**Hand-over note after the tunnel contractor visit**

The customer seals concrete walls and tunnel linings with water and a silicate liquid, today from lifting platforms that close a lane. They want a tethered drone that sprays the wall. We expect to sell 10 a year at about €16,000, so each should cost us no more than €7,000 to make.

**Flying**
- Payload 4 kg above the bare flying frame: liquid, spray gear and 1 kg of hanging tether. Flying mass 8.5 kg at most.
- The body must pass a 1.2 m hatch, not counting what carries the nozzles.
- It will touch walls, so the rotors need a fence on all sides.
- A bump throws a full load of liquid forward with 60 N.

**Spraying**
- At least 1.4 L/min, for a minute per fill, in a band at least 100 mm wide. Half the band can be shut off.
- The liquid must reach a wall 1.5 m away.
- Nozzles at least 200 mm ahead of the body. Their height is set by hand on the ground, over at least 350 mm.
- The spray stays level while the machine pitches 20° either way.
- The silicate is alkaline and sets hard. The spraying end must come apart on site with hand tools.

**Customer's tether**
- 24 V from ground batteries, through an EC5 connector good for 120 A, with a snap hook beside it.
- A snatch pulls 300 N straight down or 150 N sideways.

**Our means**
We are an ordinary job shop with welding, sheet work, turning, milling, sawing and assembly. Regular suppliers do castings, forgings, carbon parts, all kinds of plastic moulding and printing, laser and water-jet cutting, tube bending, rubber, plating and circuit boards.

**Design reasoning**

## What the wall and the tether ask for

I size everything at the 8.5 kg limit, which weighs 83 N.

- **Lift:** 21 N a rotor in hover, and nearly double that at full throttle, for gusts.
- **Hard landing:** 3 g on two legs, 8.5 × 9.81 × 3 / 2 = 125 N a leg, with a 40 N scrape at the foot, along the arm or across it.
- **Bump:** 60 N on about 2.2 kg of full tank is 27 m/s². On the whole machine that is 230 N.
- **Tether:** 300 N down or 150 N sideways, under the middle.

## Layout: rotors, nozzles, tubes

| Choice | Taken | Alternative | Why it loses |
|---|---|---|---|
| Rotors | four | six in a ring | inside 1.2 m, six give about 0.7 m² of disc, four up to 1.0 m² |
| Rotor position | below the arms | above the arms | the blades would strike the boom |
| Nozzle carrier | boom propped by a post | boom held at its root only | the root clamp slips |
| Straight tubes | 7075 aluminium | carbon | saves about 0.3 kg on arms and rails that we don't need unless the stiffer guard overruns the mass left, and costs several times more |

Four 457 mm propellers give 0.66 m² inside a guard about 1 m square. The blades turn between two rings of rail 130 mm apart, and their tips clear the rails by 10 mm.

The discs leave a 38 mm lane along the middle. The boom's far edge lies 25 mm off the centre line and the right disc begins at 19 mm, so blades above the arms would meet the rising boom. Hung below, they pass under it.

## Lift from 24 V

A 300 rpm/V motor gives 60 / (2π × 300) = 0.032 N·m an ampere, so 29 A makes 0.9 N·m. At 6,000 rpm that is 565 W, and at 70% efficiency about 39 N a rotor. Four give 156 N, almost 1.9 times the weight. Hover takes about 0.5 N·m, 0.55 in front, against 0.6 N·m rated, so the front motors' heat must be measured in a loaded hover.

Two 686 bearings carry each shaft. The lower one takes the thrust, and a wave washer preloads both.

The arm is a 20 × 1 tube. In the hard landing it sees 125 N × 512 mm / 270 mm³ = 237 MPa at the hub clamp, and the scrape adds 40 N × 310 mm / 270 mm³ = 46 MPa. 6061, at about 275 MPa yield, would stay bent; 7075 has a factor of 1.7.

A scrape across the arm tries to turn the leg on it, with 40 N × 310 mm + 125 N × 22 mm = 15.2 N·m, as a hard landing pushes up 22 mm beside the arm. Clamps alone may slip at a scrape of 20 to 30 N, and a folded leg tips the machine with its blades turning. So one 3 mm pin goes through the arm and the leg's inner bracket, and another through the arm and its inner hub clamp, where the arm hardly bends. Each takes 15.2 N·m / 19 mm = 800 N at either wall: 113 MPa in the pin, and 267 MPa on the arm's 1 mm wall.

## Getting the jets out in front

The head weighs about 0.24 kg at 0.7 m, or 1.6 N·m. One M4 clamp at 2 kN on a 9 mm washer holds 2,000 × 0.15 × 3.4 mm = 1.0 N·m, so a boom held only at its root would sag. Strut, post and boom therefore form a triangle.

A collar slides on the post, a sleeve on the boom and the root on the strut, all on acetal liners. Two bolts lock the lot. The boom swings from about 9° to 48°, which moves the nozzles through 400 mm of height.

The 0.22 kg pump sits 370 mm behind the centre on two outriggers and balances about half of the head's moment.

## A head that can be cleaned

Four 1 mm jets at 44 mm pitch pass 1.6 L/min at 8.5 m/s. They reach the wall in 0.18 s and drop 0.15 m. Screwing a tip home turns its jet into a cone for close work. Each of two cocks shuts one pair.

A stainless manifold is both feed pipe and pivot. The tee and both nozzle bodies sit on it on O-rings, with set screws on flats, so nothing is glued. A screw opens each cross passage for rodding. No aluminium lies in the liquid's path, because silicate attacks it.

A servo turns the manifold through a parallel link. The head's weight asks 0.11 kg × 9.81 × 25 mm = 0.03 N·m, plus the hose's stiffness, against 0.6 N·m rated.

## Tank and tether under the hub

The tank holds about 2 L. It lies on rubber strips under foam cushions. A peg near its front edge, where a tipping tank lifts least, stands 5 mm deep in its underside.

The tether's eye hangs from the tray. A straight snatch hangs on one screw and bends the 52 mm strip between the tray's windows, most at the screw's hole: 150 N × 72.5 mm / 32 mm³ = 340 MPa, so the tray is 2 mm 7075. Sideways, the eye's 8 mm stem sees 150 N × 32 mm / 47 mm³ = 102 MPa. The four hangers bend too, with about 150 N / 4 × 141 mm / 2 = 2.6 N·m at each M3 joint, which has yet to be worked out.

## Ten a year: no pressure moulds

A €4,000 injection mould spread over 30 machines adds €130 for each kind of piece. The cost aim therefore picks printing, machining and stock tube.

| Pieces | Material | Process and what it asks |
|---|---|---|
| Arms, legs, rails, boom, strut, post, outriggers | 7075-T6 | sawn; straight, cross holes only |
| Corner bends | 6061-T6 | bent, then drilled in a jig |
| Hub plates 1.5 mm, tray 2 mm | 7075-T6 | laser-cut, flat |
| Deck; tank, pump and head plates | phenolic laminate | routed, flat |
| Clamps, brackets, clips, cheeks | 6061-T6 | milled as flat profiles; clamps reamed and slit |
| Motor bases, bells, saddles | 6061-T6 | turned, drilled |
| Motor shafts | stainless 303 | turned, journals ground |
| Rail tees, pump clamps, manifold tee, nozzle bodies | PA12 | printed from powder; wetted ones reamed and sealed |
| Cocks, tips; cores | acetal; brass | turned |
| Manifold | stainless 304 | sawn tube, grooved |
| Tank | HDPE | rotomoulded in a simple two-part tool; turned neck welded on |

Motor kits, bearings, propellers, controllers, servo, pump, hoses and fittings are bought.

## Leads and hoses

Full throttle takes 4 × 29 A, about 118 A with the rest. The EC5 plug feeds a power board through a cord grip, so solder joints take no pull. Four 40 A speed controllers sit on the arms. A second board feeds pump, servo and lights.

Hose and servo lead follow the boom. Their slack lies on the tank plate, and a carrier on the root slider keeps both between the propeller discs.

## Building and refilling

Guard rings first, then the strut, the finished arms, the lower hub plate and the tank plate. The upper plate closes the hub. Outriggers, tray, pump, electronics, boom and tank follow, with propellers last.

To refill, the tank is uncoupled at the check valve and vent pipe, lifted off its peg and drawn out forward.

## Check against the brief

| Target | Verdict |
|---|---|
| Payload 4 kg | 156 N of calculated thrust against 83 N, with 24 V at the machine. Not shown on the tether: ask for its length and wire size, then work out the thrust |
| Flying mass 8.5 kg | to be weighed: 4.5 dry + 2 liquid + 1 tether = 7.5 kg. My sum of pieces is nearer 4.75 kg before leads, which makes about 8 kg, and the stiffer guard and the head's bumper come on top, so weigh the first one, filled with silicate, which is denser than water, and fill less if it is over |
| 1.2 m hatch | met: 1.00 m over the tees |
| Rotors fenced | missed against a pipe or corner, see the rails below; against flat walls 17 mm to the blade tips at rest, but not shown at 230 N until the stiffer guard is worked out; open above and below, which must be put to the customer |
| 60 N bump | to be tested |
| 1.4 L/min for a minute | to be tested with jets: 1.6 L/min for about 70 s, less what hoses and passages cost |
| 100 mm band, half shut | half shut: met, in pairs. Band: 132 mm between the outer jets, but whether they wet the 44 mm gaps is to be tested |
| 1.5 m throw | to be tested in rotor wash |
| 200 mm ahead | met: about 225 mm at the worst setting |
| 350 mm of height | met: 400 mm |
| Level at ±20° pitch | met: 23° left upward with the boom lowest, 27° downward with it highest |
| Cleaning on site | met with two hex keys, a small spanner and a screwdriver for the cocks' clips; to be tested with silicate set hard inside |
| Tether 300 N / 150 N | to be tested; stresses above, but the hangers' joints have yet to be worked out |
| 24 V, EC5, 120 A | not shown: 118 A is calculated, with little margin. Measure it, and cap the throttle if it runs over. The eye's hole is 4 mm and about 150 mm from the plug, so ask for the snap hook's size and the leads' reach. Voltage lost in the tether costs thrust |
| €7,000 | not costed; stock tube, printing and no injection moulds serve it. Parts and hours must be priced before release |

**Weak spots, all still open:**
- The head stands ahead of the guard, so it touches a wall first. It needs a bumper that takes the 230 N, which the model lacks.
- A side rail has no brace in its middle, nor has the upper rear one. About 70 N on one point bends it for good (480 MPa × 25 mm³ × 4 / 710 mm). The 230 N bump on a pipe or corner would push it in by more than the 10 mm of clearance and its own 7 mm, and the pipe or corner would reach the blades. Before release the guard must be braced and stiffened to keep them clear at 230 N, within the mass left for it and the head's bumper: 0.5 kg with water in the tank, less with silicate. A brace in the middle isn't enough: halfway along the 355 mm that remain, the bump would still ask 230 N × 355 mm / 4 / 25 mm³ = 816 MPa. The rails' section, the braces and a hold for the lower ring's sides, which hang on their uprights, have to be worked out together. The model doesn't have this guard yet.
- Silicate drips must be wiped off the aluminium. Ask whether the customer will do it; if not, the head needs an alkali-proof coating.
- The boom's setting relies on friction. Test it in a bump once the acetal liners have crept; if it slips, it needs a locking pin.
- The pins that lock the legs on the arms, and the arms in the hub, are only calculated. Before release both joints must be tested at 15.2 N·m.

design.py (build123d, millimetres) builds the pieces and their assembly, and ends with product, the parts list, where each made piece names the folder of its shop programs. Its other words: bodies: what moves as one, the first standing still; joins: how the copies of a body hold; joints: a tree, each at 0 in the pose drawn; after: joints that move first; holds_by: the pair that keeps a setting, or hand, or load; flexible: thin and springy; stops: copies that meet at the end of a range; loops: pins that close a linkage; cables: drawn only; order: each copy with the way it comes from, and how far; show: about six seconds of the product at work; comes_out: pulls right out; carries: the load of its use; yearly: how many are made in a year; spec: the ratings, loads, sizes and flows of such a product; drives: what moves each axis; tools: tool points with their payload; balances: it walks, flies, swims or balances. Part 1 of 4:

FILE: design.py
"""Tethered quadcopter that sprays repair liquid on concrete: guard, four hanging rotors, belly tank, pump, boom and tilting nozzle head."""

import functools
import math
from collections import namedtuple

from build123d import *

# The boom points to -y. Corners count from the rear right: rear right, rear left, front left, front right.

X, Y, Z = Vector(1, 0, 0), Vector(0, 1, 0), Vector(0, 0, 1)
ON_BASE = (Align.CENTER, Align.CENTER, Align.MIN)
SIDES = (1, -1)
QUARTERS = ((1, 1), (-1, 1), (-1, -1), (1, -1))
PITCH = {2.5: 0.45, 3: 0.5, 4: 0.7, 6: 1.0}
CLEAR = {2.5: 2.7, 3: 3.2, 4: 4.3}  # close clearance holes
CAP_HEAD = {2.5: 4.5, 3: 5.5, 4: 7}  # ISO 4762
Drilling = namedtuple("Drilling", "at along d depth thread", defaults=(0,))  # thread: tapped length, d is then the thread's size
PLATE = 2
SLIT, PRINT_SLIT = 1, 2
CLAMP_CORNER = 2.2
LEAD_IN = 0.3
SLIDE_FIT = 0.1  # a clamp's bore over its stock tube
BOND = 0.05  # play of a bonded spigot in a machined bore
RAW_FIT = 0.2  # and in the bore of a stock tube
PRINT_FIT = 0.3
SPACER_D, SPACER_WALL = 6, 1.4  # wall of these only, other tubes have their own

# Guard
ARM_Z = 310
TIER = 130
RAIL_AT = 490
RAIL_D, RAIL_WALL = 7, 1
BEND_D, BEND_WALL, BEND_R, BEND_LEG = 9, 0.9, 125, 16
UPRIGHT_AT, UPRIGHT_D = 355, 6
PIN_D, PIN_NIP = 3.5, 0.1  # sleeves that take the guard screws' squeeze off the tubes
LOW_Z = ARM_Z - TIER
BEND_CENTRE = RAIL_AT - BEND_R
CORNER_R = BEND_CENTRE * math.sqrt(2) + BEND_R
RAIL_L = 2 * BEND_CENTRE - 1
UPRIGHT_L = TIER - BEND_D
LIGHT_W, LIGHT_T, LIGHT_ARC, LIGHT_RUN = 7, 3, 41, 95

# Arms and legs
CORNERS = (45, 135, 225, 315)
ARM_D, ARM_WALL, ARM_START, ARM_END = 20, 1, 40, 632
ROTOR_R = 350
ARM_SLEEVE_D, ARM_SLEEVE_TOP = 5, 10.5  # sleeves through the arm take the motor bolts' squeeze and clock the motor
PLUG_PIN_D, PLUG_PIN_IN = 2, 4.5  # a pin clocks the arm's plug to the motor's holes
PLUG_SPIGOT, PLUG_COLLAR, PLUG_END, PLUG_BORE, TONGUE_T = 16, 4, 14, 14, 3.5  # plug in the arm's end
LEG_R, LEG_OFFSET, LEG_D, LEG_WALL, LEG_BOLT = 612, 22, 10, 1, 7.5
LEG_SIDES = (1, -1, 1, -1)
FOOT_H, LEG_TOP = 3, ARM_Z + 12
BRACKET_T, BRACKET_RING, BRACKET_LUG, BRACKET_EAR, BRACKET_PINCH = 6, 26, 24, 12, 15.5
TIE_W, TIE_T = 3, 1
TETHER_LEAD, ESC_LEAD, PHASE_LEAD, LIGHT_LEAD = 5, 3.5, 3, 1.4  # silicone wire of 10, 14, 16 and 26 AWG
TIE_STATIONS = (222, 268, 310, 470)

# Hub
HUB, HUB_CORNER, HUB_GAP, HUB_T = 176, 24, 24, 1.5
HUB_FLOOR, HUB_ROOF = ARM_Z - HUB_GAP / 2, ARM_Z + HUB_GAP / 2
HUB_LOW, HUB_TOP = HUB_FLOOR - HUB_T, HUB_ROOF + HUB_T
CLAMP_T, CLAMP_EDGE = 8, 4  # slit clamps between the hub plates, tapped for the screws of both
CLAMP_STATIONS = (46, 96)
LOCK_PIN_D, LOCK_STATIONS = 3, (CLAMP_STATIONS[0], LEG_R - (LEG_D + BRACKET_T) / 2)  # pins keep the arm from turning in the hub, and the leg on the arm
STRUT_CLAMP_Y = (-58, -80)
HUB_WINDOW, KEY_HOLE = 30, 6.5  # for leads, and for a key to the pump board's screws
DECK, DECK_POST_AT, DECK_POST_D, DECK_POST_L = 92, 40, 6, 24
DECK_TOP = HUB_TOP + DECK_POST_L + PLATE

# Motors: heights from the arm's axis. Stator, magnets, shaft and bearings are those of a 5010 outrunner
MOTOR_D, BELL_D, MOTOR_BOSS_D, MOTOR_BOLTS = 58, 56, 33, 25
BOSS_Z, BASE_Z, BASE_T = -14, -18, 4.5
VENTS, VENT_D, VENT_R = 12, 7.5, 22
BEARING_BORE, BEARING_RING, BEARING_D, BEARING_W = 6, 8.2, 13, 5  # bearing 686
BEARING_SEAT, FLOATING_SEAT = BEARING_D - 0.01, BEARING_D + 0.01  # fits M7 and H7
LIP_D, WAVE_H, BEARING_TOP, TUBE_END = 11, 0.6, -16, -36
STATOR_BORE, STATOR_YOKE, STATOR_D, STATOR_Z, STATOR_H, TEETH, TOOTH_W = 17, 24, 50, -25.5, 10, 12, 4
COIL_W, COIL_H, COIL_FROM, COIL_TO = 7, STATOR_H + 4, 13.5, 22.5
AIR_GAP, POLES, MAGNET_W, RING_BORE, RING_TOP = 0.3, 14, 9, 53, -23.3
BELL_TOP, BELL_PLATE, BELL_FLANGE, BELL_UNDER, BELL_END, BELL_HUB_D = -37, -38, -40, -41, -47, 20
BELL_VENTS, BELL_VENT_D, BELL_VENT_R = 6, 11, 18
SHAFT_PRESS, SHAFT_HEAD_D, SHAFT_HEAD_SUNK, SLEEVE_D, PILOT_D, PILOT_L = 0.02, 7, 1.5, 8, 4, 5
SADDLE_TOP, STRIP_L, STRIP_W, STRIP_TOP, STRIP_H = -7, 34, 12, 12.5, 4.3
PROP_D, PROP_PITCH, PROP_HUB_T, PROP_BOLTS, PROP_CAP_T = 457.2, 155, 4, 12, 2  # 18 x 6.1 propeller, two M3 at 12
BLADE = [(9, 6.5, 6.5, 3), (22, 7.5, 8, 3.2), (38, 11, 16, 3.8), (58, 16, 25, 4), (84, 18, 29, 3.8), (115, 17, 27, 3.3), (150, 15, 22, 2.7),
         (182, 12, 17, 2.1), (206, 9, 14, 1.7), (221, 5, 11, 1.3), (PROP_D / 2, -1, 8, 0.9)]  # radius, leading edge, trailing edge, thickness
PROP_ANGLES = (-31, 41, -46, 40)
PROP_HANDS = (1, -1, 1, -1)  # 1 turns anticlockwise, seen from above

# Electronics
ESC_R, ESC_L, ESC_W, ESC_H, ESC_SEAT, ESC_FIN, ESC_TIE = 165, 48, 30, 14, 13, 4, 20
PAD, PAD_T = 15, 3
CONTROLLER = (44, 82, 17)
RECEIVER, RECEIVER_AT = (22, 52, 13), (62, 4)
RADIO, RADIO_AT = (26, 46, 10), (-64, 26)
AERIAL_AT, AERIAL_H = (-43, 74), 104
SWITCH_AT, SWITCH_THREAD, SWITCH_HOLE, SWITCH_UNDER = (-33, -72), 7, 7.1, 15
MAST_AT, MAST_D, MAST_FOOT_H, MAST_NUT_H = (31, -72), 6, 36, 26
MAST_THREAD, MAST_PITCH, MAST_STUD, MAST_SOCKET, DISH_DEPTH = 8, 1, 12, 11, 8
MAST_BASE_D, MAST_BASE_T, MAST_BOLT_AT = 28, 2, 7
PUCK, PUCK_H, PUCK_TOP, DISH_H = 42, 12, 500, 11
MAST_Z = HUB_TOP + MAST_FOOT_H + MAST_NUT_H - MAST_SOCKET
DISH_Z = PUCK_TOP - PUCK_H - DISH_H
MAST_L = DISH_Z + DISH_DEPTH - MAST_Z
BOARD_T, BOARD_CORNER, BOARD_LIFT = 1.6, 2, 5  # boards and their spacers
POWER_BOARD, POWER_BOARD_HOLES = (72, 72), [(x * 30, y * 8) for x, y in QUARTERS]
PUMP_BOARD, PUMP_BOARD_Y, PUMP_BOARD_HOLES = (64, 35), 69.5, [(x * 27.5, -13 if y < 0 else -3) for x, y in QUARTERS]
ESC_SOCKET_X, XT60_POLE, XH_POLE, MICRO_FIT_POLE = 24, 3.6, 1.25, 1.5  # a pole's distance from its socket's middle
TETHER_PAD, TETHER_PAD_HOLE, AUX_PAD = (7, 22), 4.4, (2.4, -7)  # plus lies on +x, minus opposite
LIGHT_SOCKET_X, PUMP_SOCKET_X = 11, 23
MICRO_FIT_Y, MICRO_FIT_PEG, MICRO_FIT_PEG_D = PUMP_BOARD[1] / 2 - 8.9, 4.32, 3  # pump socket, Micro-Fit 43650-0200: its pins, and its peg ahead of them
CORD_GRIP, CORD_GRIP_Y, CORD_GRIP_BOLT, TETHER_POLE, TETHER_Z = (30, 8, 18), 54, 10.5, 3.6, 10
GRIP_NIP = 0.6  # of the leads' silicone
TETHER_PLUG, TETHER_PLUG_AT = (20, 9, 26), (-4, 104, 222)  # EC5 plug

# Tank and its cage
TANK_W, TANK_L, TANK_H, TANK_EDGE, TANK_WALL = 136, 190, 92, 16, 2
TANK_AT = Vector(0, -10, 204)
TANK_TOP, TANK_BOTTOM = TANK_AT.Z + TANK_H / 2, TANK_AT.Z - TANK_H / 2
NECK_X, NECK_D, CAP_D, CAP_L = -42, 34, 42, 20
NECK_BOSS, NECK_L, NECK_MOUTH, NECK_BORE = 4, 20, 27, 23  # the neck is turned and welded on, not moulded with the can
NECK_PITCH, NECK_THREAD, CAP_FLOOR, LINER_T, LINER_NIP = 3, (7.5, NECK_L), 3, 2, 0.4
HANDLE_X, HANDLE_D, HANDLE_OUT, HANDLE_R = (-8, 56), 16, 29, 14
SCOOP_W, SCOOP_DEPTH, SCOOP_R, SCOOP_EDGE = 46, 10, 9, 4  # the wall falls back behind the handle, to leave 31 for the fingers
PEG_Y, PEG_D, PEG_GRIP, PEG_PLAY = -70, 16, 5, 1  # a peg on the tray stands in a pocket under the tank
SUCTION_AT, VENT_AT, ELBOW_H, ELBOW_OUT = (-24, 61), (44, -80), 9, 7
PORT_D, PORT_RIM, ELBOW_STEM, ELBOW_STEM_L = 11, 1.5, 8.2, 6
DIP_D, DIP_BORE, DIP_DEPTH = 7, 5, 87
TANK_PLATE_Z = 272
HANGERS = [(x * 72.5, y * 48) for x, y in QUARTERS]
HANGER_D = 6
BED_STRIP, BED_STRIP_X = (20, 150, 3), 44
TRAY_TOP = TANK_BOTTOM - BED_STRIP[2]
HANGER_L, HANGER_SPACER_L = TANK_PLATE_Z - TRAY_TOP, HUB_LOW - TANK_PLATE_Z - PLATE
TRAY_W, TRAY_T, TRAY_FRONT, TRAY_REAR = 166, 2, -82, 104
TRAY_WINDOW_W, TRAY_WINDOWS = 56, ((-56, -26), (26, 80))  # from y to y
TRAY_UNDER = TRAY_TOP - TRAY_T
# The cushions are of soft open-cell polyurethane, 5 kPa. They stand on edge over the tank's side walls, squeezed by a quarter: 3.3 N each.
CUSHION, CUSHIONS = (30, 30, 22), [(x * 49, y * 52 - 3) for x, y in QUARTERS]
EYE_D, EYE_L = 8, 43
EYE_FLANGE_D, EYE_FLANGE_T = 20, 3  # spreads a sideways pull of the tether over the tray

# Outriggers and pump
OUTRIGGER_X, OUTRIGGER_D, OUTRIGGER_WALL, OUTRIGGER_START = 30, 8, 1, 86
BLOCK_Y, BLOCK_T, BLOCK_BOLT, BLOCK_TOP = 94, 16, 39, LOW_Z + 7
TEE_L, TEE_WALL, TEE_FLOOR, TEE_SOCKET, TEE_PINCH, TEE_EAR = 16, 2.2, 6, 18, 8, 8
OUTRIGGER_L = RAIL_AT - TEE_FLOOR - OUTRIGGER_START
PUMP_PLATE, PUMP_Y, PUMP_Z = (112, 52), 370, 212
PUMP_D, PUMP_BOLT, BAND_L, BAND_T, BAND_EAR = 36, 22.5, 46, 2, 9
PUMP_REAR, PUMP_FLANGE, PUMP_VALVES, PUMP_FRONT, PUMP_DOME, PUMP_PORT = 26, -28, -48, -70, 8, -60  # along y from the band's middle
PUMP_SCREW_AT, DIAPHRAGM_T = 14, 1.5
PUMP_PLATE_TOP = LOW_Z + OUTRIGGER_D / 2 + PLATE
STRAP_L, STRAP_UNDER = 22, 8
HOSE_D, HOSE_BORE, BARB_D, BARB_L = 10, 6, 6.3, 12
HOSE_GRIP = 9.5  # an eye in which the hose does not creep
HOSE_TIES, LEAD_TIE_X, PUMP_LEAD = (150, 232), 43, 2
CHECK_AT, CHECK_L, CHECK_D = Vector(-26, 215, 210), 30, 13
NIPPLE_COLLAR, NIPPLE_D, NIPPLE_L = 4, 8, 10  # the check valve is also the socket of a quick coupling
COUPLING_D, COUPLING_L = 11, 6
COUPLING_AT = Vector(15, 68, TANK_PLATE_Z + PLATE + COUPLING_D / 2)  # where the boom's hose comes off

# Strut, post and boom
TUBE_D, TUBE_WALL = 12, 1
STRUT_START = -52
STRUT_L = RAIL_AT - TEE_FLOOR + STRUT_START
SWIVEL_W, SWIVEL_T, SWIVEL_ARM, SWIVEL_LUG, WASHER_T = 18, 14, 11, 17, 0.8
SLIDER_D, SLIDER_L, SLIDER_FLANGE, SLIDER_BARB = 14, SWIVEL_T + 2, 16, 0.3  # acetal clip bearings line the three clamps that slide
SLIDER_NIP = 0.06  # with the bolt tight; slack, the liner opens and runs free
HEEL_PIN_D = 3
BOOM_X = SWIVEL_W + WASHER_T
CROSS_AT, CROSS_T, CROSS_EAR, CROSS_PINCH, CROSS_NOSE = 12, 14, 11, 10, 19
CROSS_SLIT_IN = 2  # the nose's slit runs on into the large bore, so that its jaws can close on the thin tube
POST_X, POST_Y = 2 * BOOM_X, CROSS_AT - RAIL_AT
BOOM_ANGLE, ROOT_Y, ROOT_TRAVEL = 40.5, -185, (-20, 70)
STOP_D, STOP_L = 14, 21  # keeps the lowered boom from nipping its hose on the front rail
STRUT_STOP_L = 8  # ends the root's way forward
ROOT = Vector(BOOM_X, ROOT_Y, ARM_Z - SWIVEL_ARM)
SLEEVE_S = (ROOT_Y - POST_Y + SWIVEL_ARM) / math.cos(math.radians(BOOM_ANGLE))
COLLAR_Z = ROOT.Z + SLEEVE_S * math.sin(math.radians(BOOM_ANGLE))
STOP_Z = ARM_Z + CROSS_T / 2
COLLAR_TRAVEL = COLLAR_Z - SLIDER_L / 2 - STOP_Z - STOP_L
POST_START = LOW_Z - 10
COLLAR_PLAY = 0.5  # under the post's cap
POST_L = COLLAR_Z + SLIDER_L / 2 + COLLAR_PLAY - POST_START
BOOM_START, BOOM_END = -10, 646
CLIP_STATIONS, CLIP_T, CLIP_EYE, CLIP_LEAD, GROMMET_D = (164, 455), 6, 15.5, (-5.5, -9), 4.5
VENT_Y, VENT_PIPE_Z, VENT_PIPE_L = -99, 288, 52
# The root drags a carrier that grips the hose under the strut, so that all slack stays behind it, between the propellers' discs.
# From there the hose passes the end of the root's bolt to a clip, and stays 20 or more above the blades at every setting
CARRIER_L, CARRIER_T, CARRIER_WALL, CARRIER_EYE, CARRIER_LEAD = VENT_Y - CROSS_T / 2 - ROOT_Y + ROOT_TRAVEL[0], 8, 2.5, (0, -20), (-10, -21)
ROOT_CLIP_S, ROOT_EYE, ROOT_EYE_RIM, SERVO_LEAD = 17, (24, 6), 7.5, 2.5

# Head: s runs up the boom from its root, h is the height above the boom's axis
HEAD_PLATE, HEAD_S, HEAD_H = (105, 68), 640, 10
GRID_X, GRID_S = 14, 24
HEAD_CLAMP_W, HEAD_CLAMP_T = 21, 10
CHEEK_X, CHEEK_T, CHEEK_BOSS, CHEEK_UNDER = 2.5 * GRID_X, 6, 16, -23
TILT_S, TILT_H, TILT_RANGE = 683, 6.5, (-35, 55)
HEAD_LOOP = [(516, -22, -8), (576, -46, -46), (609, -51, -44), (644, -44, -5)]  # s, h, x of the hose's slack, which the nozzles take up as they tilt
SERVO_BODY, SERVO_HOLES, SERVO_TAB, SERVO_NECK = (40, 20, 38), (48, 10), 2.5, 9  # standard servo
SERVO_S, SERVO_H, SERVO_OUT = 642, -8, 10
CRANK, LINK_T, LINK_W, LINK_X, LINK_PIN = 13, 1.5, 7, -12.5, 3.5  # parallel link under the head plate
LINK_L = math.hypot(TILT_S - SERVO_S - SERVO_OUT, TILT_H - SERVO_H)
LINK_ANGLE = BOOM_ANGLE + math.degrees(math.atan2(TILT_H - SERVO_H, TILT_S - SERVO_S - SERVO_OUT))
CRANK_ANGLE = LINK_ANGLE - 90 - sum(TILT_RANGE) / 2
MANIFOLD_D, MANIFOLD_BORE, BUSH_D, BUSH_FLANGE, BUSH_FLANGE_L = 8, 4, 10, 13, 8  # the manifold is also the pivot
BUSH_PRESS, BUSH_PLAY = 0.08, 0.2
TEE_D, TEE_FROM, TEE_TO, TEE_BARB_X, TEE_SCREW_X = 15, -10.5, 25, 16, 2
TEE_SEAL, END_SEAL, FLAT_W, FLAT_DEPTH = 5, 2.2, 4, 0.6  # tee and nozzle bodies sit on O-rings, each with a set screw on a flat, and come off for cleaning
RELIEF_D, RELIEF_W = 8.8, 4.4
NOZZLE_PITCH, NOZZLE_D, NOZZLE_SEAM, NOZZLE_TAIL, BRIDGE_Y, BRIDGE_D, PASSAGE = 44, 13, 26, 9, 17.5, 11, 4
CROSS_WAY_Y, ROD_BOSS_D, ROD_BOSS_L = 15.5, 10, 9  # a screw closes the bridge's passage, which can be rodded
COCK_X, COCK_BOSS, COCK_HALF = 1.5 * NOZZLE_PITCH, 14, 7.5
COCK_D, COCK_TAIL_D, COCK_STEP, COCK_PORT, COCK_RING_Z, TAIL_RING_Z = 7, 6, -3, 3, 4.5, -5.2  # stepped, so that the lower ring passes the ports untouched
COCK_NIP = 0.04  # the plug is tight in its reamed seat, which seals port from port; it goes in with silicone grease
COCK_HEAD_D, COCK_DISC, COCK_WING_W, COCK_WING_H = 17, 3, 4, 7
COCK_PIN_D, COCK_PIN_L, COCK_PIN_OUT, COCK_PIN_R, COCK_PIN_PRESS = 2, 6, 2, 6.2, 0.05  # a pin under the head runs in a quarter notch
INLET_L, INLET_DEPTH, INLET_SCREW = COCK_X - CHEEK_X - CHEEK_T / 2 - BUSH_FLANGE_L - 0.2, 13.5, 15
MANIFOLD_L = 2 * (COCK_X - INLET_L + INLET_DEPTH)
TIP_L, TIP_THREAD, TIP_PITCH, TIP_LAND, ORIFICE = 24, 6, 1, 9, 1  # as jets, four pass 1.6 L/min at 1 bar
TIP_GAP, TIP_FLOOR = 0.3, 21.5  # the tip goes home on the core's nose, clear of the barrel
TIP_JET, TIP_TURNS = 1.5, TIP_FLOOR / TIP_PITCH  # turns to a solid jet, and right off the core
CORE_INSERT_L, CORE_RING_Z, CORE_BORE = 7, 3, 2.5  # swirl core, screwed into a brass insert in the barrel, over an O-ring
CORE_NOSE, NOSE_FLATS, NOSE_PORT = 4.6, 3.8, 1.5
# With the tip home, all liquid enters the chamber in the nose by two tangential slots: swirl constant 1.2, a cone of about 60 degrees.
# Backed off, it passes over the nose without swirl
SWIRL_D, SWIRL_W, SWIRL_DEPTH = 2.8, 1, 0.6
CORD, GROOVE_W, GROOVE_DEPTH, STILL_DEPTH = 1, 1.4, 0.8, 0.7  # O-rings of 1 mm cord; those that never move are squeezed by a quarter
RING_LEAD_IN, RING_LEAD_ANGLE = 1, 20  # cone at each mouth that such a still ring enters or passes (ISO 3601-2)
RING_FLARE = RING_LEAD_IN * math.tan(math.radians(RING_LEAD_ANGLE))
CORE_SEAT_L = RING_LEAD_IN + GROOVE_W  # a collar on the core carries its ring past the lead-in


# Helpers

def place(at, z=Z, x=None):
    """A place whose z axis, and x axis if given, point the named ways."""
    return Location(Plane(Vector(at), x_dir=x, z_dir=z) if x is not None else Plane(Vector(at), z_dir=z))


def rod(d, at, along, length, mode=Mode.ADD):
    """A cylinder from a point along a direction, in the part being built."""
    with Locations(place(at, along)):
        Cylinder(d / 2, length, align=ON_BASE, mode=mode)


def bore(d, at, along, depth):
    rod(d, at, along, depth, Mode.SUBTRACT)


def block(low, high, mode=Mode.ADD):
    """A box between two corners, in the part being built."""
    with Locations(Vector(low)):
        Box(*(Vector(high) - Vector(low)), align=Align.MIN, mode=mode)


def drill(holes):
    """Drilled holes; a tapped one has its thread's size as far as the tap goes, and its core size beyond."""
    cores = [(hole, hole.d - PITCH[hole.d] if hole.thread else hole.d, hole.depth) for hole in holes]
    for cuts in (cores, [(hole, hole.d, hole.thread) for hole in holes if hole.thread]):
        if cuts:
            add([Solid.make_cylinder(d / 2, depth, Plane(hole.at, z_dir=hole.along)) for hole, d, depth in cuts], mode=Mode.SUBTRACT)


def half_section(outside, inside=()):
    """The half section of a turned piece, from (diameter, z) points that both run from its lower end up."""
    inside = inside or [(0, outside[0][1]), (0, outside[-1][1])]
    with BuildSketch(Plane.XZ) as section:
        Polygon(*[(d / 2, z) for d, z in [*outside, *inside[::-1]]], align=None)
    return section.sketch


def tube(d, wall, length, holes=()):
    """A sawn length of tube, or of rod if wall is 0, along z from 0."""
    with BuildPart() as part:
        with BuildSketch():
            Circle(d / 2)
            if wall:
                Circle(d / 2 - wall, mode=Mode.SUBTRACT)
        extrude(amount=length)
        drill(holes)
    return part.part


def turned(outside, inside=(), holes=()):
    with BuildPart() as part:
        revolve(half_section(outside, inside), Axis.Z)
        drill(holes)
    return part.part


def across(d, stations, size, along=Y):
    """Holes right through a tube of diameter d that lies along z."""
    return [Drilling(Z * z - along * d / 2, along, size, d) for z in stations]


def tapped_ends(length, size, thread):
    return [Drilling(Z * z, Z * way, size, thread + 2, thread) for z, way in ((0, 1), (length, -1))]


def pinch(at, along, width):
    """The holes of an M3 pinch screw across a slit: clear in the near ear, tapped in the far one."""
    start = Vector(at) - along * width / 2
    return [Drilling(start, along, CLEAR[3], width / 2), Drilling(start, along, 3, width, width)]


def polar(r, angle, side=0):
    turn = math.radians(angle)
    return r * math.cos(turn) - side * math.sin(turn), r * math.sin(turn) + side * math.cos(turn)


def groove(d, z, depth=GROOVE_DEPTH):
    """The points of an O-ring groove in a diameter d."""
    root = d - 2 * depth
    return [(d, z - GROOVE_W / 2), (root, z - GROOVE_W / 2), (root, z + GROOVE_W / 2), (d, z + GROOVE_W / 2)]


# Guard

RAIL_HOLES = across(RAIL_D, [RAIL_L / 2 + side * UPRIGHT_AT for side in SIDES], PIN_D + SLIDE_FIT)
BEND_PINS = [(UPRIGHT_AT - BEND_CENTRE, BEND_R), polar(BEND_R, 45), (BEND_R, UPRIGHT_AT - BEND_CENTRE)]
BEND_HOLES = [Drilling(Vector(x, y, BEND_D / 2), -Z, PIN_D + SLIDE_FIT, BEND_D) for x, y in BEND_PINS]
BEND_SOCKETS = [Drilling(Vector(BEND_R, -BEND_LEG), Y, RAIL_D + RAW_FIT, BEND_LEG), Drilling(Vector(-BEND_LEG, BEND_R), X, RAIL_D + RAW_FIT, BEND_LEG)]
PIN_OUTSIDE, PIN_INSIDE = ([(d, (PIN_NIP - BEND_D) / 2), (d, (BEND_D - PIN_NIP) / 2)] for d in (PIN_D, CLEAR[2.5]))
UPRIGHT_HOLES = tapped_ends(UPRIGHT_L, 2.5, 9)


def make_rail():
    return tube(RAIL_D, RAIL_WALL, RAIL_L, RAIL_HOLES)


def make_corner_bend():
    with BuildPart() as part:
        with BuildLine():
            Line((BEND_R, -BEND_LEG), (BEND_R, 0))
            CenterArc((0, 0), BEND_R, 0, 90)
            Line((0, BEND_R), (-BEND_LEG, BEND_R))
        with BuildSketch(Plane((BEND_R, -BEND_LEG, 0), x_dir=Z, z_dir=Y)):
            Circle(BEND_D / 2)
            Circle(BEND_D / 2 - BEND_WALL, mode=Mode.SUBTRACT)
        sweep()
        drill(BEND_HOLES)
    return part.part


def make_upright():
    return tube(UPRIGHT_D, 0, UPRIGHT_L, UPRIGHT_HOLES)


def make_guard_sleeve():
    return turned(PIN_OUTSIDE, PIN_INSIDE)


def make_light_strip():
    """Sleeved LED strip, stuck on the outside of a bend and on along the rail."""
    with BuildPart() as part:
        with BuildSketch(Plane.YZ) as section:
            with Locations((BEND_R + BEND_D / 2 + LIGHT_T / 2 - 1, 0)):
                RectangleRounded(LIGHT_T + 2, LIGHT_W, 1)
            with Locations((BEND_R, 0)):
                Circle(BEND_D / 2, mode=Mode.SUBTRACT)
        revolve(section.sketch, Axis((0, 0, 0), -Z), LIGHT_ARC)
        extrude(section.sketch, LIGHT_RUN, dir=-X)
    return part.part


def rail_tee(d):
    """A socket along y for a tube of diameter d, on a slit ring that grips the rail."""
    with BuildPart() as part:
        rod(RAIL_D + 2 * TEE_WALL + 1, -X * TEE_L / 2, X, TEE_L)
        rod(d + 2 * TEE_WALL, Y * 3, Y, TEE_FLOOR + TEE_SOCKET - 3)
        block((-TEE_EAR / 2, -TEE_PINCH - TEE_EAR / 2, -TEE_EAR / 2), (TEE_EAR / 2, 0, TEE_EAR / 2))
        bore(RAIL_D + PRINT_FIT, -X * TEE_L, X, 2 * TEE_L)
        bore(d + PRINT_FIT, Y * TEE_FLOOR, Y, TEE_SOCKET)
        block((-TEE_L, -2 * TEE_PINCH, -PRINT_SLIT / 2), (TEE_L, 0, PRINT_SLIT / 2), Mode.SUBTRACT)
        bore(2.5 + PRINT_FIT, (0, -TEE_PINCH - 1, -TEE_EAR), Z, 2 * TEE_EAR)
    return part.part


def make_strut_tee():
    return rail_tee(TUBE_D)


def make_outrigger_tee():
    return rail_tee(OUTRIGGER_D)


# Arms and legs

ARM_HOLES = across(ARM_D, [ROTOR_R - ARM_START + side * MOTOR_BOLTS / 2 for side in SIDES], ARM_SLEEVE_D + SLIDE_FIT)
ARM_HOLES += across(ARM_D, [ARM_END - ARM_START - PLUG_PIN_IN], PLUG_PIN_D)
ARM_HOLES += across(ARM_D, [r - ARM_START for r in LOCK_STATIONS], LOCK_PIN_D)
PLUG_D = ARM_D - 2 * ARM_WALL - RAW_FIT
PLUG_OUTSIDE = [(PLUG_D - 1, -PLUG_SPIGOT), (PLUG_D, 0.5 - PLUG_SPIGOT), (PLUG_D, 0), (ARM_D, 0), (ARM_D, PLUG_END - 0.5), (ARM_D - 1, PLUG_END)]
PLUG_HOLLOW = Drilling(-Z * PLUG_SPIGOT, Z, PLUG_BORE, PLUG_SPIGOT - 2)
PLUG_HOLES = [Drilling(Vector(0, BEND_D / 2 + TONGUE_T, CORNER_R - ARM_END), -Y, CLEAR[2.5], TONGUE_T)]
PLUG_PIN_HOLES = across(PLUG_D, [-PLUG_PIN_IN], PLUG_PIN_D)
ARM_SLEEVE_OUTSIDE, ARM_SLEEVE_INSIDE = ([(d, BOSS_Z), (d, ARM_SLEEVE_TOP - PIN_NIP)] for d in (ARM_SLEEVE_D, CLEAR[3]))
LEG_L = LEG_TOP - FOOT_H
LEG_HOLES = across(LEG_D, [ARM_Z - FOOT_H + side * LEG_BOLT for side in SIDES], CLEAR[3])
LEG_CAP_D = LEG_D - 2 * LEG_WALL - RAW_FIT
LEG_CAP_OUTSIDE = [(LEG_CAP_D - 1, -26), (LEG_CAP_D, -25.5), (LEG_CAP_D, 0), (LEG_D, 0), (LEG_D, 2), (LEG_D - 2, 3)]
LEG_CAP_HOLES = across(LEG_CAP_D, [ARM_Z - LEG_TOP + side * LEG_BOLT for side in SIDES], CLEAR[3])
BRACKET_PINCH_HOLES = pinch(-X * BRACKET_PINCH, -Y, BRACKET_EAR)
BRACKET_BOLT_HOLES = [Drilling(Vector(LEG_OFFSET, side * LEG_BOLT, BRACKET_T / 2), -Z, CLEAR[3], BRACKET_T) for side in SIDES]
BRACKET_PIN_HOLES = across(BRACKET_RING, [0], LOCK_PIN_D)  # stays empty in the outer bracket


def make_arm():
    return tube(ARM_D, ARM_WALL, ARM_END - ARM_START, ARM_HOLES)


def make_arm_sleeve():
    return turned(ARM_SLEEVE_OUTSIDE, ARM_SLEEVE_INSIDE)


def make_arm_plug():
    """Bonded and pinned in the arm's end; its tongue lies on the corner bend."""
    with BuildPart() as part:
        revolve(half_section(PLUG_OUTSIDE), Axis.Z)
        block((-ARM_D, -ARM_D, PLUG_COLLAR), (ARM_D, BEND_D / 2, PLUG_END), Mode.SUBTRACT)
        block((-ARM_D, BEND_D / 2 + TONGUE_T, PLUG_COLLAR), (ARM_D, ARM_D, PLUG_END), Mode.SUBTRACT)
        drill([PLUG_HOLLOW, *PLUG_HOLES, *PLUG_PIN_HOLES])
    return part.part


def make_leg():
    return tube(LEG_D, LEG_WALL, LEG_L, LEG_HOLES)


def make_leg_cap():
    """Its spigot fills the leg where the bolts squeeze it"""
    return turned(LEG_CAP_OUTSIDE, holes=LEG_CAP_HOLES)


def make_foot_plug():
    bore_d = LEG_D - 2 * LEG_WALL + 0.2
    return turned([(LEG_D - 2, 0), (LEG_D, 1), (LEG_D, FOOT_H), (bore_d, FOOT_H), (bore_d, FOOT_H + 9), (bore_d - 2, FOOT_H + 10)])


def leg_bracket_outline():
    with BuildSketch() as outline:
        Circle(BRACKET_RING / 2)
        Rectangle(LEG_OFFSET + 6, BRACKET_LUG, align=(Align.MIN, Align.CENTER))
        Rectangle(BRACKET_PINCH + 5, BRACKET_EAR, align=(Align.MAX, Align.CENTER))
        fillet(outline.vertices().filter_by(lambda v: abs(v.Y) > 1), CLAMP_CORNER)
    return outline.sketch


def make_leg_bracket():
    """A slit ring on the arm; two of them take the leg between their lugs."""
    with BuildPart() as part:
        extrude(leg_bracket_outline(), BRACKET_T / 2, both=True)
        Hole((ARM_D + SLIDE_FIT) / 2)
        drill(BRACKET_PINCH_HOLES + BRACKET_BOLT_HOLES + BRACKET_PIN_HOLES)
        block((-BRACKET_RING, -SLIT / 2, -BRACKET_T), (0, SLIT / 2, BRACKET_T), Mode.SUBTRACT)
    return part.part


def tie(loop):
    """A cable tie drawn round the given loop, with its lock on -y."""
    side = loop.bounding_box().min.Y
    with BuildPart() as part:
        with BuildSketch():
            offset(loop, TIE_T)
            add(loop, mode=Mode.SUBTRACT)
        extrude(amount=TIE_W / 2, both=True)
        block((-2, side - 4, -2.2), (2, side - TIE_T / 2, 2.2))
    return part.part


def make_arm_tie():
    with BuildSketch() as loop:
        RectangleRounded(ARM_D, ARM_D + 2 * PHASE_LEAD + 0.4, 4)
        Rectangle(ARM_D, ARM_D, align=(Align.CENTER, Align.MAX), mode=Mode.SUBTRACT)
        Circle(ARM_D / 2)
    return tie(loop.sketch)


def make_esc_tie():
    touch = math.degrees(math.atan2(ESC_SEAT, ESC_W / 2) - math.acos(ARM_D / 2 / math.hypot(ESC_SEAT, ESC_W / 2)))
    x, y = polar(ARM_D / 2, touch)
    with BuildSketch() as loop:
        with BuildLine():
            Polyline((x, y), (ESC_W / 2, ESC_SEAT), (ESC_W / 2, ESC_SEAT + ESC_H), (-ESC_W / 2, ESC_SEAT + ESC_H), (-ESC_W / 2, ESC_SEAT), (-x, y))
            ThreePointArc((-x, y), (0, -ARM_D / 2), (x, y))
        make_face()
    return tie(loop.sketch)


# Hub

def clamp_pinch(d):
    return pinch(X * (d / 2 + CLAMP_EDGE), -Y, HUB_GAP)


def clamp_taps(d):
    return [Drilling(Vector(-d / 2 - CLAMP_EDGE, side * HUB_GAP / 2, 0), -Y * side, 3, 8, 6) for side in SIDES]


def hub_clamp_outline(d):
    with BuildSketch() as outline:
        RectangleRounded(d + 4 * CLAMP_EDGE, HUB_GAP, 1)
    return outline.sketch


def hub_clamp(d, holes=()):
    """A clamp for a tube along z, slit on +x. Each hub plate is screwed to both its ends; the upper screw on +x draws the slit shut."""
    with BuildPart() as part:
        extrude(hub_clamp_outline(d), CLAMP_T / 2, both=True)
        Hole((d + SLIDE_FIT) / 2)
        drill([*clamp_pinch(d), *clamp_taps(d), *holes])
        block((0, -SLIT / 2, -CLAMP_T), (2 * d, SLIT / 2, CLAMP_T), Mode.SUBTRACT)
    return part.part


def make_arm_clamp():
    """The hole for the lock pin stays empty in the outer clamp"""
    return hub_clamp(ARM_D, across(HUB_GAP, [0], LOCK_PIN_D))


def make_strut_clamp():
    return hub_clamp(TUBE_D)


SLIT_SCREWS, SOLID_SCREWS = ([polar(r, angle, side * (ARM_D / 2 + CLAMP_EDGE)) for angle in CORNERS for r in CLAMP_STATIONS]
                             + [(side * (TUBE_D / 2 + CLAMP_EDGE), y) for y in STRUT_CLAMP_Y] for side in SIDES)
ROOT_SCREWS = SLIT_SCREWS + SOLID_SCREWS
DECK_POSTS = [(x * DECK_POST_AT, y * DECK_POST_AT) for x, y in QUARTERS]
PUMP_BOARD_SCREWS = [(x, PUMP_BOARD_Y + y) for x, y in PUMP_BOARD_HOLES]
CORD_GRIP_BOLTS = [(side * CORD_GRIP_BOLT, CORD_GRIP_Y) for side in SIDES]
MAST_BOLTS = [(MAST_AT[0] + x * MAST_BOLT_AT, MAST_AT[1] + y * MAST_BOLT_AT) for x, y in QUARTERS]
DECK_POST_HOLES, HUB_SPACER_HOLES = tapped_ends(DECK_POST_L, 3, 8), tapped_ends(HUB_GAP, 3, 8)


def hub_plate(screws, holes=(), windows=(), thickness=HUB_T):
    """A square plate with cut corners, M3 holes, other holes (x, y, d) and windows (x, y, width, length)."""
    with BuildPart() as part:
        with BuildSketch() as outline:
            Rectangle(HUB, HUB)
            chamfer(outline.vertices(), HUB_CORNER)
            fillet(outline.vertices(), 5)
            for x, y, d in [*[(x, y, CLEAR[3]) for x, y in screws], *holes]:
                with Locations((x, y)):
                    Circle(d / 2, mode=Mode.SUBTRACT)
            for x, y, width, length in windows:
                with Locations((x, y)):
                    RectangleRounded(width, length, 5, mode=Mode.SUBTRACT)
        extrude(amount=thickness)
    return part.part


def make_upper_hub_plate():
    holes = [(*AERIAL_AT, 6.5), (*SWITCH_AT, SWITCH_HOLE), *[(x, y, KEY_HOLE) for x, y in PUMP_BOARD_SCREWS]]
    return hub_plate(ROOT_SCREWS + MAST_BOLTS + DECK_POSTS + POWER_BOARD_HOLES + CORD_GRIP_BOLTS, holes, [(0, 0, HUB_WINDOW, HUB_WINDOW)])


def make_lower_hub_plate():
    return hub_plate(ROOT_SCREWS + MAST_BOLTS + HANGERS + PUMP_BOARD_SCREWS,
                     windows=[(0, 0, HUB_WINDOW, HUB_WINDOW), *[(side * 62, 0, HUB_WINDOW, 44) for side in SIDES]])


def make_hub_spacer():
    """Four of these stand the mast on both hub plates"""
    return tube(SPACER_D, 0, HUB_GAP, HUB_SPACER_HOLES)


def tie_holes(x, y, width):
    """Where a cable tie passes a plate, on both sides of what it holds."""
    return [(x + side * (width + TIE_T) / 2, y) for side in SIDES]


def make_tank_plate():
    """The spare loop of the boom's hose lies on it, round the smaller window."""
    return hub_plate(HANGERS + tie_holes(COUPLING_AT.X, COUPLING_AT.Y, COUPLING_D), windows=[(42, -5, 56, 56), (-35, -7, 40, 40)], thickness=PLATE)


def plain_plate(width, length, screws, corner=4):
    with BuildPart() as part:
        with BuildSketch():
            RectangleRounded(width, length, corner)
            with Locations(*screws):
                Circle(CLEAR[3] / 2, mode=Mode.SUBTRACT)
        extrude(amount=PLATE)
    return part.part


def make_deck():
    return plain_plate(DECK, DECK, DECK_POSTS)


def make_deck_post():
    return tube(DECK_POST_D, 0, DECK_POST_L, DECK_POST_HOLES)


# Motors

BASE_UNDER = BASE_Z - BASE_T
BASE_OUTSIDE = [(STATOR_BORE - BOND - 2 * LEAD_IN, TUBE_END), (STATOR_BORE - BOND, TUBE_END + LEAD_IN), (STATOR_BORE - BOND, STATOR_Z),
                (STATOR_BORE + 3, STATOR_Z),
                (STATOR_BORE + 3, BASE_UNDER), (MOTOR_D, BASE_UNDER), (MOTOR_D, BASE_Z - 0.8), (MOTOR_D - 1.6, BASE_Z), (MOTOR_BOSS_D, BASE_Z),
                (MOTOR_BOSS_D, BOSS_Z - LEAD_IN),
                (MOTOR_BOSS_D - 2 * LEAD_IN, BOSS_Z)]
# The lower bearing is pressed against the lip and takes the thrust. The upper one slides in its seat, and a wave washer on the lip preloads both.
LIP_UNDER, LIP_TOP = TUBE_END + BEARING_W, BEARING_TOP - BEARING_W - WAVE_H
LOWER_SEAT = [(BEARING_D + 2 * LEAD_IN, TUBE_END), (BEARING_SEAT, TUBE_END + LEAD_IN), (BEARING_SEAT, LIP_UNDER), (LIP_D, LIP_UNDER)]
UPPER_SEAT = [(LIP_D, LIP_TOP), (FLOATING_SEAT, LIP_TOP), (FLOATING_SEAT, BOSS_Z - LEAD_IN), (BEARING_D + 2 * LEAD_IN, BOSS_Z)]
MOTOR_SCREWS = [polar(MOTOR_BOLTS / 2, angle) for angle in (0, 180, 90, 270)]
BASE_TAPS = [Drilling(Vector(x, y, BOSS_Z), -Z, 3, BOSS_Z - BASE_UNDER, BOSS_Z - BASE_UNDER) for x, y in MOTOR_SCREWS]
BASE_VENTS = [Drilling(Vector(*polar(VENT_R, (k + 0.5) * 360 / VENTS), BASE_Z), -Z, VENT_D, BASE_T) for k in range(VENTS)]
BELL_OUTSIDE = [(BELL_HUB_D - 2 * LEAD_IN, BELL_END), (BELL_HUB_D, BELL_END + LEAD_IN), (BELL_HUB_D, BELL_UNDER), (BELL_D - 1, BELL_UNDER),
                (BELL_D, BELL_UNDER + 0.5),
                (BELL_D, BELL_FLANGE), (RING_BORE - BOND, BELL_FLANGE), (RING_BORE - BOND, BELL_PLATE - LEAD_IN), (RING_BORE - BOND - 2 * LEAD_IN, BELL_PLATE),
                (BELL_HUB_D, BELL_PLATE), (BELL_HUB_D, BELL_TOP), (SLEEVE_D, BELL_TOP), (SLEEVE_D, TUBE_END)]
SHAFT_NECK = BELL_END + SHAFT_HEAD_SUNK
BELL_INSIDE = [(SHAFT_HEAD_D + 0.4, BELL_END), (SHAFT_HEAD_D + 0.4, SHAFT_NECK), (BEARING_BORE, SHAFT_NECK), (BEARING_BORE, TUBE_END)]
PROP_SCREWS = [(side * PROP_BOLTS / 2, 0) for side in SIDES]
BELL_TAPS = [Drilling(Vector(x, y, BELL_END), Z, 3, BELL_TOP - BELL_END, BELL_TOP - BELL_END) for x, y in PROP_SCREWS]
BELL_HOLES = [Drilling(Vector(*polar(BELL_VENT_R, (k + 0.5) * 360 / BELL_VENTS), BELL_UNDER), Z, BELL_VENT_D, BELL_PLATE - BELL_UNDER)
              for k in range(BELL_VENTS)]
SHAFT_TOP = BEARING_TOP - 0.3  # short of the upper bearing, so that its screw clamps bell, inner rings and sleeve against its head
SHAFT_HEAD = [(PILOT_D - 0.65, BELL_END - PILOT_L), (PILOT_D - BOND, BELL_END - PILOT_L + LEAD_IN), (PILOT_D - BOND, BELL_END + 0.2),
              (SHAFT_HEAD_D, BELL_END + 0.2), (SHAFT_HEAD_D, SHAFT_NECK)]
SHAFT_JOURNALS = [(BEARING_BORE + SHAFT_PRESS, SHAFT_NECK), (BEARING_BORE + SHAFT_PRESS, BELL_TOP), (BEARING_BORE, TUBE_END),
                  (BEARING_BORE, SHAFT_TOP - LEAD_IN)]
SHAFT_END = (BEARING_BORE - 2 * LEAD_IN, SHAFT_TOP)
SHAFT_TAP = Drilling(Z * SHAFT_TOP, -Z, 3, 9, 7)
SLEEVE_OUTSIDE, SLEEVE_INSIDE = ([(d, LIP_UNDER), (d, BEARING_TOP - BEARING_W)] for d in (SLEEVE_D, BEARING_BORE + SLIDE_FIT))
PROP_CAP_OUTSIDE = [(BELL_HUB_D - 1, 0), (BELL_HUB_D, 0.5), (BELL_HUB_D, PROP_CAP_T)]
PROP_CAP_INSIDE = [(PILOT_D + 0.1, 0), (PILOT_D + 0.1, PROP_CAP_T)]
PROP_CAP_HOLES = [Drilling(Vector(x, y, 0), Z, CLEAR[3], PROP_CAP_T) for x, y in PROP_SCREWS]
SADDLE_OUTSIDE, SADDLE_INSIDE = ([(d, BOSS_Z), (d, SADDLE_TOP)] for d in (MOTOR_BOSS_D, 9))
SADDLE_HOLES = [Drilling(Vector(x, y, SADDLE_TOP), -Z, d, SADDLE_TOP - BOSS_Z)
                for screws, d in ((MOTOR_SCREWS[:2], ARM_SLEEVE_D + SLIDE_FIT), (MOTOR_SCREWS[2:], CLEAR[3])) for x, y in screws]
STRIP_HOLES = [Drilling(Vector(x, y, STRIP_TOP - STRIP_H), Z, d, STRIP_H) for x, y, d in [(0, 0, 6), *[(x, y, CLEAR[3]) for x, y in MOTOR_SCREWS[:2]]]]
STRIP_SEATS = [Drilling(Vector(x, y, STRIP_TOP - STRIP_H), Z, ARM_SLEEVE_D + SLIDE_FIT, ARM_SLEEVE_TOP - STRIP_TOP + STRIP_H) for x, y in MOTOR_SCREWS[:2]]


def make_motor_base():
    return turned(BASE_OUTSIDE, LOWER_SEAT + UPPER_SEAT, BASE_TAPS + BASE_VENTS)


def make_motor_bell():
    return turned(BELL_OUTSIDE, BELL_INSIDE, BELL_TAPS + BELL_HOLES)


def make_motor_shaft():
    return turned([*SHAFT_HEAD, *SHAFT_JOURNALS, SHAFT_END], holes=[SHAFT_TAP])


def make_shaft_sleeve():
    return turned(SLEEVE_OUTSIDE, SLEEVE_INSIDE)


def make_propeller_cap():
    return turned(PROP_CAP_OUTSIDE, PROP_CAP_INSIDE, PROP_CAP_HOLES)


def make_stator_core():
    with BuildPart() as part:
        with BuildSketch(Plane.XY.offset(STATOR_Z)):
            Circle(STATOR_D / 2)
            Circle(STATOR_D / 2 - 1.6, mode=Mode.SUBTRACT)
            with PolarLocations(STATOR_D / 2, TEETH):
                Rectangle(6, 2, mode=Mode.SUBTRACT)
            with PolarLocations(0, TEETH, start_angle=180 / TEETH):
                Rectangle(STATOR_D / 2 - 1, TOOTH_W, align=(Align.MIN, Align.CENTER))
            Circle(STATOR_YOKE / 2)
            Circle(STATOR_BORE / 2, mode=Mode.SUBTRACT)
        extrude(amount=-STATOR_H)
    return part.part


def make_stator_winding():
    """A coil on each tooth, and the ring of links between them."""
    middle = STATOR_Z - STATOR_H / 2
    with BuildPart() as part:
        for k in range(TEETH):
            out = Vector(*polar(1, (k + 0.5) * 360 / TEETH), 0)
            with BuildSketch(Plane(out * COIL_FROM + Z * middle, x_dir=Z, z_dir=out)):
                RectangleRounded(COIL_H, COIL_W, 2.5)
                Rectangle(STATOR_H, TOOTH_W, mode=Mode.SUBTRACT)
            extrude(amount=COIL_TO - COIL_FROM)
        with BuildSketch(Plane.XY.offset(STATOR_Z + 0.4)):
            Circle(COIL_FROM + 2.5)
            Circle(COIL_FROM + 1, mode=Mode.SUBTRACT)
        extrude(amount=1.2)
    return part.part


def make_magnet_ring():
    inner = STATOR_D / 2 + AIR_GAP
    with BuildPart() as part:
        with BuildSketch(Plane.XY.offset(RING_TOP)):
            Circle(BELL_D / 2)
            Circle(RING_BORE / 2, mode=Mode.SUBTRACT)
        extrude(amount=BELL_FLANGE - RING_TOP)
        with BuildSketch(Plane.XY.offset(STATOR_Z + 0.5)):
            with PolarLocations(inner, POLES):
                Rectangle(RING_BORE / 2 - inner + 0.2, MAGNET_W, align=(Align.MIN, Align.CENTER))
        extrude(amount=-STATOR_H - 1)
    return part.part


def make_motor_saddle():
    with BuildPart() as part:
        revolve(half_section(SADDLE_OUTSIDE, SADDLE_INSIDE), Axis.Z)
        bore(ARM_D, -X * MOTOR_BOSS_D, X, 2 * MOTOR_BOSS_D)
        drill(SADDLE_HOLES)
    return part.part


def make_motor_strip():
    """Spreads the motor bolts' load over the top of the arm."""
    with BuildPart() as part:
        with BuildSketch(Plane.XY.offset(STRIP_TOP)):
            RectangleRounded(STRIP_L, STRIP_W, 3)
        extrude(amount=-STRIP_H)
        bore(ARM_D, -X * STRIP_L, X, 2 * STRIP_L)
        drill(STRIP_HOLES + STRIP_SEATS)
    return part.part


def blade_section(r, lead, trail, thick):
    """A cambered section across x, pitched for a turn anticlockwise; it flattens into the hub."""
    grown = min(1, max(0, (r - 16) / 42))
    angle, chord = math.degrees(math.atan(PROP_PITCH / (2 * math.pi * r))) * grown, lead + trail
    stations = [(1 - math.cos(k * math.pi / 6)) / 2 for k in range(7)]
    faces = [[(r, *polar(lead - a * chord, angle, 0.16 * chord * grown * a * (1 - a) + side * thick * math.sqrt(a * (1 - a)) * (1.2 - a / 2)))
              for a in stations] for side in SIDES]
    return Wire([Edge.make_spline(points, parameters=list(range(7))) for points in faces])


@functools.cache
def make_left_propeller():
    """Turns anticlockwise, seen from above."""
    blade = Solid.make_loft([blade_section(*row) for row in BLADE])
    with BuildPart() as part:
        Cylinder(BELL_HUB_D / 2 + 3, PROP_HUB_T)
        with PolarLocations(0, 2):
            add(blade)
        drill([Drilling(Vector(x, y, -PROP_HUB_T), Z, d, 2 * PROP_HUB_T) for x, y, d in [(0, 0, PILOT_D), *[(x, y, CLEAR[3]) for x, y in PROP_SCREWS]]])
    return part.part


def make_right_propeller():
    return mirror(make_left_propeller(), Plane.XZ)


# Electronics

MAST_RELIEF, STUD_THREAD = 6.6, (MAST_FOOT_H + 2, MAST_FOOT_H + MAST_STUD)
MAST_FOOT_OUTSIDE = [(MAST_BASE_D, 0), (MAST_BASE_D, MAST_BASE_T), (13.5, MAST_BASE_T), (11, 6), (11, MAST_FOOT_H), (MAST_RELIEF, MAST_FOOT_H),
                     (MAST_RELIEF, STUD_THREAD[0]), (MAST_THREAD, STUD_THREAD[0]), (MAST_THREAD, STUD_THREAD[1] - 0.6), (MAST_THREAD - 1.2, STUD_THREAD[1])]

MAST_FOOT_HOLES = [Drilling(Vector(x * MAST_BOLT_AT, y * MAST_BOLT_AT), Z, CLEAR[3], MAST_BASE_T) for x, y in QUARTERS]
NUT_TAPPED, NUT_DRILLED = MAST_STUD + 1.5, MAST_NUT_H - MAST_SOCKET
MAST_NUT_OUTSIDE = [(11, 0), (12, 0.5), (12, NUT_DRILLED), (9, MAST_NUT_H)]
MAST_NUT_INSIDE = [(MAST_THREAD, 0), (MAST_THREAD, NUT_TAPPED), (MAST_THREAD - MAST_PITCH, NUT_TAPPED), (MAST_THREAD - MAST_PITCH, NUT_DRILLED),
                   (MAST_D + SLIDE_FIT, NUT_DRILLED + LEAD_IN), (MAST_D + SLIDE_FIT, MAST_NUT_H)]
DISH_OUTSIDE = [(9, 0), (10, 0.5), (10, DISH_H - 4), (14, DISH_H - 2), (30, DISH_H - 2), (30, DISH_H)]
DISH_SOCKET = Drilling(Vector(), Z, MAST_D + SLIDE_FIT, DISH_DEPTH)


def make_esc():
    """Speed controller along x: finned case, and two capacitors at its inner end."""
    with BuildPart() as part:
        block((-ESC_L / 2, -ESC_W / 2, 0), (ESC_L / 2, ESC_W / 2, ESC_H))
        fillet(part.edges().filter_by(Axis.Z), 2)
        with Locations((0, 0, ESC_H)), GridLocations(4, 3.8, 1, 8):
            Box(2 * ESC_TIE - 6, 1.6, ESC_FIN, align=ON_BASE)
        for side in SIDES:
            rod(10, (-ESC_L / 2, side * 5.2, ESC_H - 5.5), -X, 17)
            with Locations((0, side * ESC_W / 2, ESC_H / 2)), GridLocations(6, 0, 5, 1):
                Box(3, 2, 6, mode=Mode.SUBTRACT)
    return part.part


def make_esc_saddle():
    with BuildPart() as part:
        block((-ESC_L / 2, -7, 6), (ESC_L / 2, 7, ESC_SEAT))
        bore(ARM_D, -X * ESC_L, X, 2 * ESC_L)
        block((-ESC_L / 2, -8, 0), (ESC_L / 2, 8, 8), Mode.SUBTRACT)
    return part.part


def make_foam_pad():
    with BuildPart() as part:
        with BuildSketch():
            RectangleRounded(PAD, PAD, 2)
        extrude(amount=PAD_T)
    return part.part


def case(size, corner, edge):
    with BuildPart() as part:
        with BuildSketch():
            RectangleRounded(size[0], size[1], corner)
        extrude(amount=size[2])
        fillet(part.edges().group_by(Axis.Z)[-1], edge)
    return part.part


def make_flight_controller():
    """Autopilot with rows of sockets in its lid and the servo header at its rear."""
    width, length, height = CONTROLLER
    with BuildPart() as part:
        add(case(CONTROLLER, 5, 2))
        block((-width / 2 + 4, length / 2 - 8, height - 9), (width / 2 - 4, length / 2, height), Mode.SUBTRACT)
        with Locations((0, -6, height)), GridLocations(22, 11, 2, 5):
            Box(12, 4, 8, mode=Mode.SUBTRACT)
        with Locations((0, length / 2 - 4, height - 9)), GridLocations(4.4, 0, 8, 1):
            Box(2.6, 7.6, 12, align=ON_BASE)
    return part.part


def make_receiver():
    width, length, height = RECEIVER
    with BuildPart() as part:
        add(case(RECEIVER, 2, 1))
        block((-width / 2 + 2, length / 2 - 22, height - 5), (width / 2 - 2, length / 2 - 12, height), Mode.SUBTRACT)
    return part.part


def make_telemetry_radio():
    return case(RADIO, 3, 1.5)


def make_aerial():
    """Whip aerial on a bulkhead stud."""
    return turned([(6, -8), (6, 0), (10, 0), (10, 16), (9, 18), (9, 30), (8, 34), (7, AERIAL_H - 2), (4, AERIAL_H)])


def make_mast_foot():
    return turned(MAST_FOOT_OUTSIDE, holes=MAST_FOOT_HOLES)


def make_mast_nut():
    return turned(MAST_NUT_OUTSIDE, MAST_NUT_INSIDE)


def make_mast():
    return tube(MAST_D, 0, MAST_L)


def make_mast_dish():
    return turned(DISH_OUTSIDE, holes=[DISH_SOCKET])


def make_compass_puck():
    return case((PUCK, PUCK, PUCK_H), 8, 4)


def bare_board(size, holes):
    with BuildPart() as part:
        with BuildSketch():
            RectangleRounded(*size, BOARD_CORNER)
            with Locations(*holes):
                Circle(CLEAR[3] / 2, mode=Mode.SUBTRACT)
        extrude(amount=BOARD_T)
    return part.part


def make_power_board():
    with BuildPart() as part:
        add(bare_board(POWER_BOARD, POWER_BOARD_HOLES))
        with Locations(*[(side * TETHER_PAD[0], TETHER_PAD[1]) for side in SIDES]):
            Hole(TETHER_PAD_HOLE / 2)
    return part.part


def make_pump_board():
    with BuildPart() as part:
        add(bare_board(PUMP_BOARD, PUMP_BOARD_HOLES))
        with Locations((PUMP_SOCKET_X, MICRO_FIT_Y + MICRO_FIT_PEG)):
            Hole(MICRO_FIT_PEG_D / 2)
    return part.part


def make_board_spacer():
    return tube(SPACER_D, SPACER_WALL, BOARD_LIFT)


def cord_grip(keep):
    """Its two halves squeeze the tether's leads, so that the power board takes no pull."""
    width, _, height = CORD_GRIP
    with BuildPart() as part:
        add(case(CORD_GRIP, 2, 1))
        for side in SIDES:
            bore(TETHER_LEAD - GRIP_NIP, (side * TETHER_POLE, -width, TETHER_Z), Y, 2 * width)
            bore(CLEAR[3] + PRINT_FIT, X * side * CORD_GRIP_BOLT, Z, height)
        split(bisect_by=Plane.XY.offset(TETHER_Z), keep=keep)
    return part.part


def make_cord_grip():
    return cord_grip(Keep.BOTTOM)


def make_grip_cap():
    return cord_grip(Keep.TOP)


def make_tether_plug():
    width, depth, height = TETHER_PLUG
    with BuildPart() as part:
        with BuildSketch():
            SlotOverall(width, depth)
        extrude(amount=height)
        for side in SIDES:
            bore(6.5, X * side * 5.5, Z, 12)
    return part.part


# Tank and its cage

TANK_PORTS = [Drilling(Vector(x, y, TANK_TOP) - TANK_AT, -Z, PORT_D, TANK_WALL + 2) for x, y in (SUCTION_AT, VENT_AT)]
TANK_MOUTH = Drilling(Vector(NECK_X, -TANK_L / 2 - NECK_BOSS, 0), Y, NECK_MOUTH, TANK_WALL + 2)
NECK_RELIEF, NECK_FLANGE = 30, 3
NECK_OUTSIDE = [(NECK_MOUTH - 1, -TANK_WALL), (NECK_MOUTH, 0.5 - TANK_WALL), (NECK_MOUTH, 0), (NECK_D, 0), (NECK_D, NECK_FLANGE), (NECK_RELIEF, NECK_FLANGE),
                (NECK_RELIEF, NECK_THREAD[0]), (NECK_D, NECK_THREAD[0]), (NECK_D, NECK_L - 2), (NECK_RELIEF, NECK_L)]
NECK_INSIDE = [(NECK_BORE, -TANK_WALL), (NECK_BORE, NECK_L)]
CAP_DEPTH = CAP_L - CAP_FLOOR
CAP_Z = NECK_L + LINER_T - LINER_NIP - CAP_DEPTH  # the cap's rim, on the neck
HANGER_HOLES = tapped_ends(HANGER_L, 3, 11)
BLOCK_BOLTS = [(side * BLOCK_BOLT, BLOCK_Y) for side in SIDES]
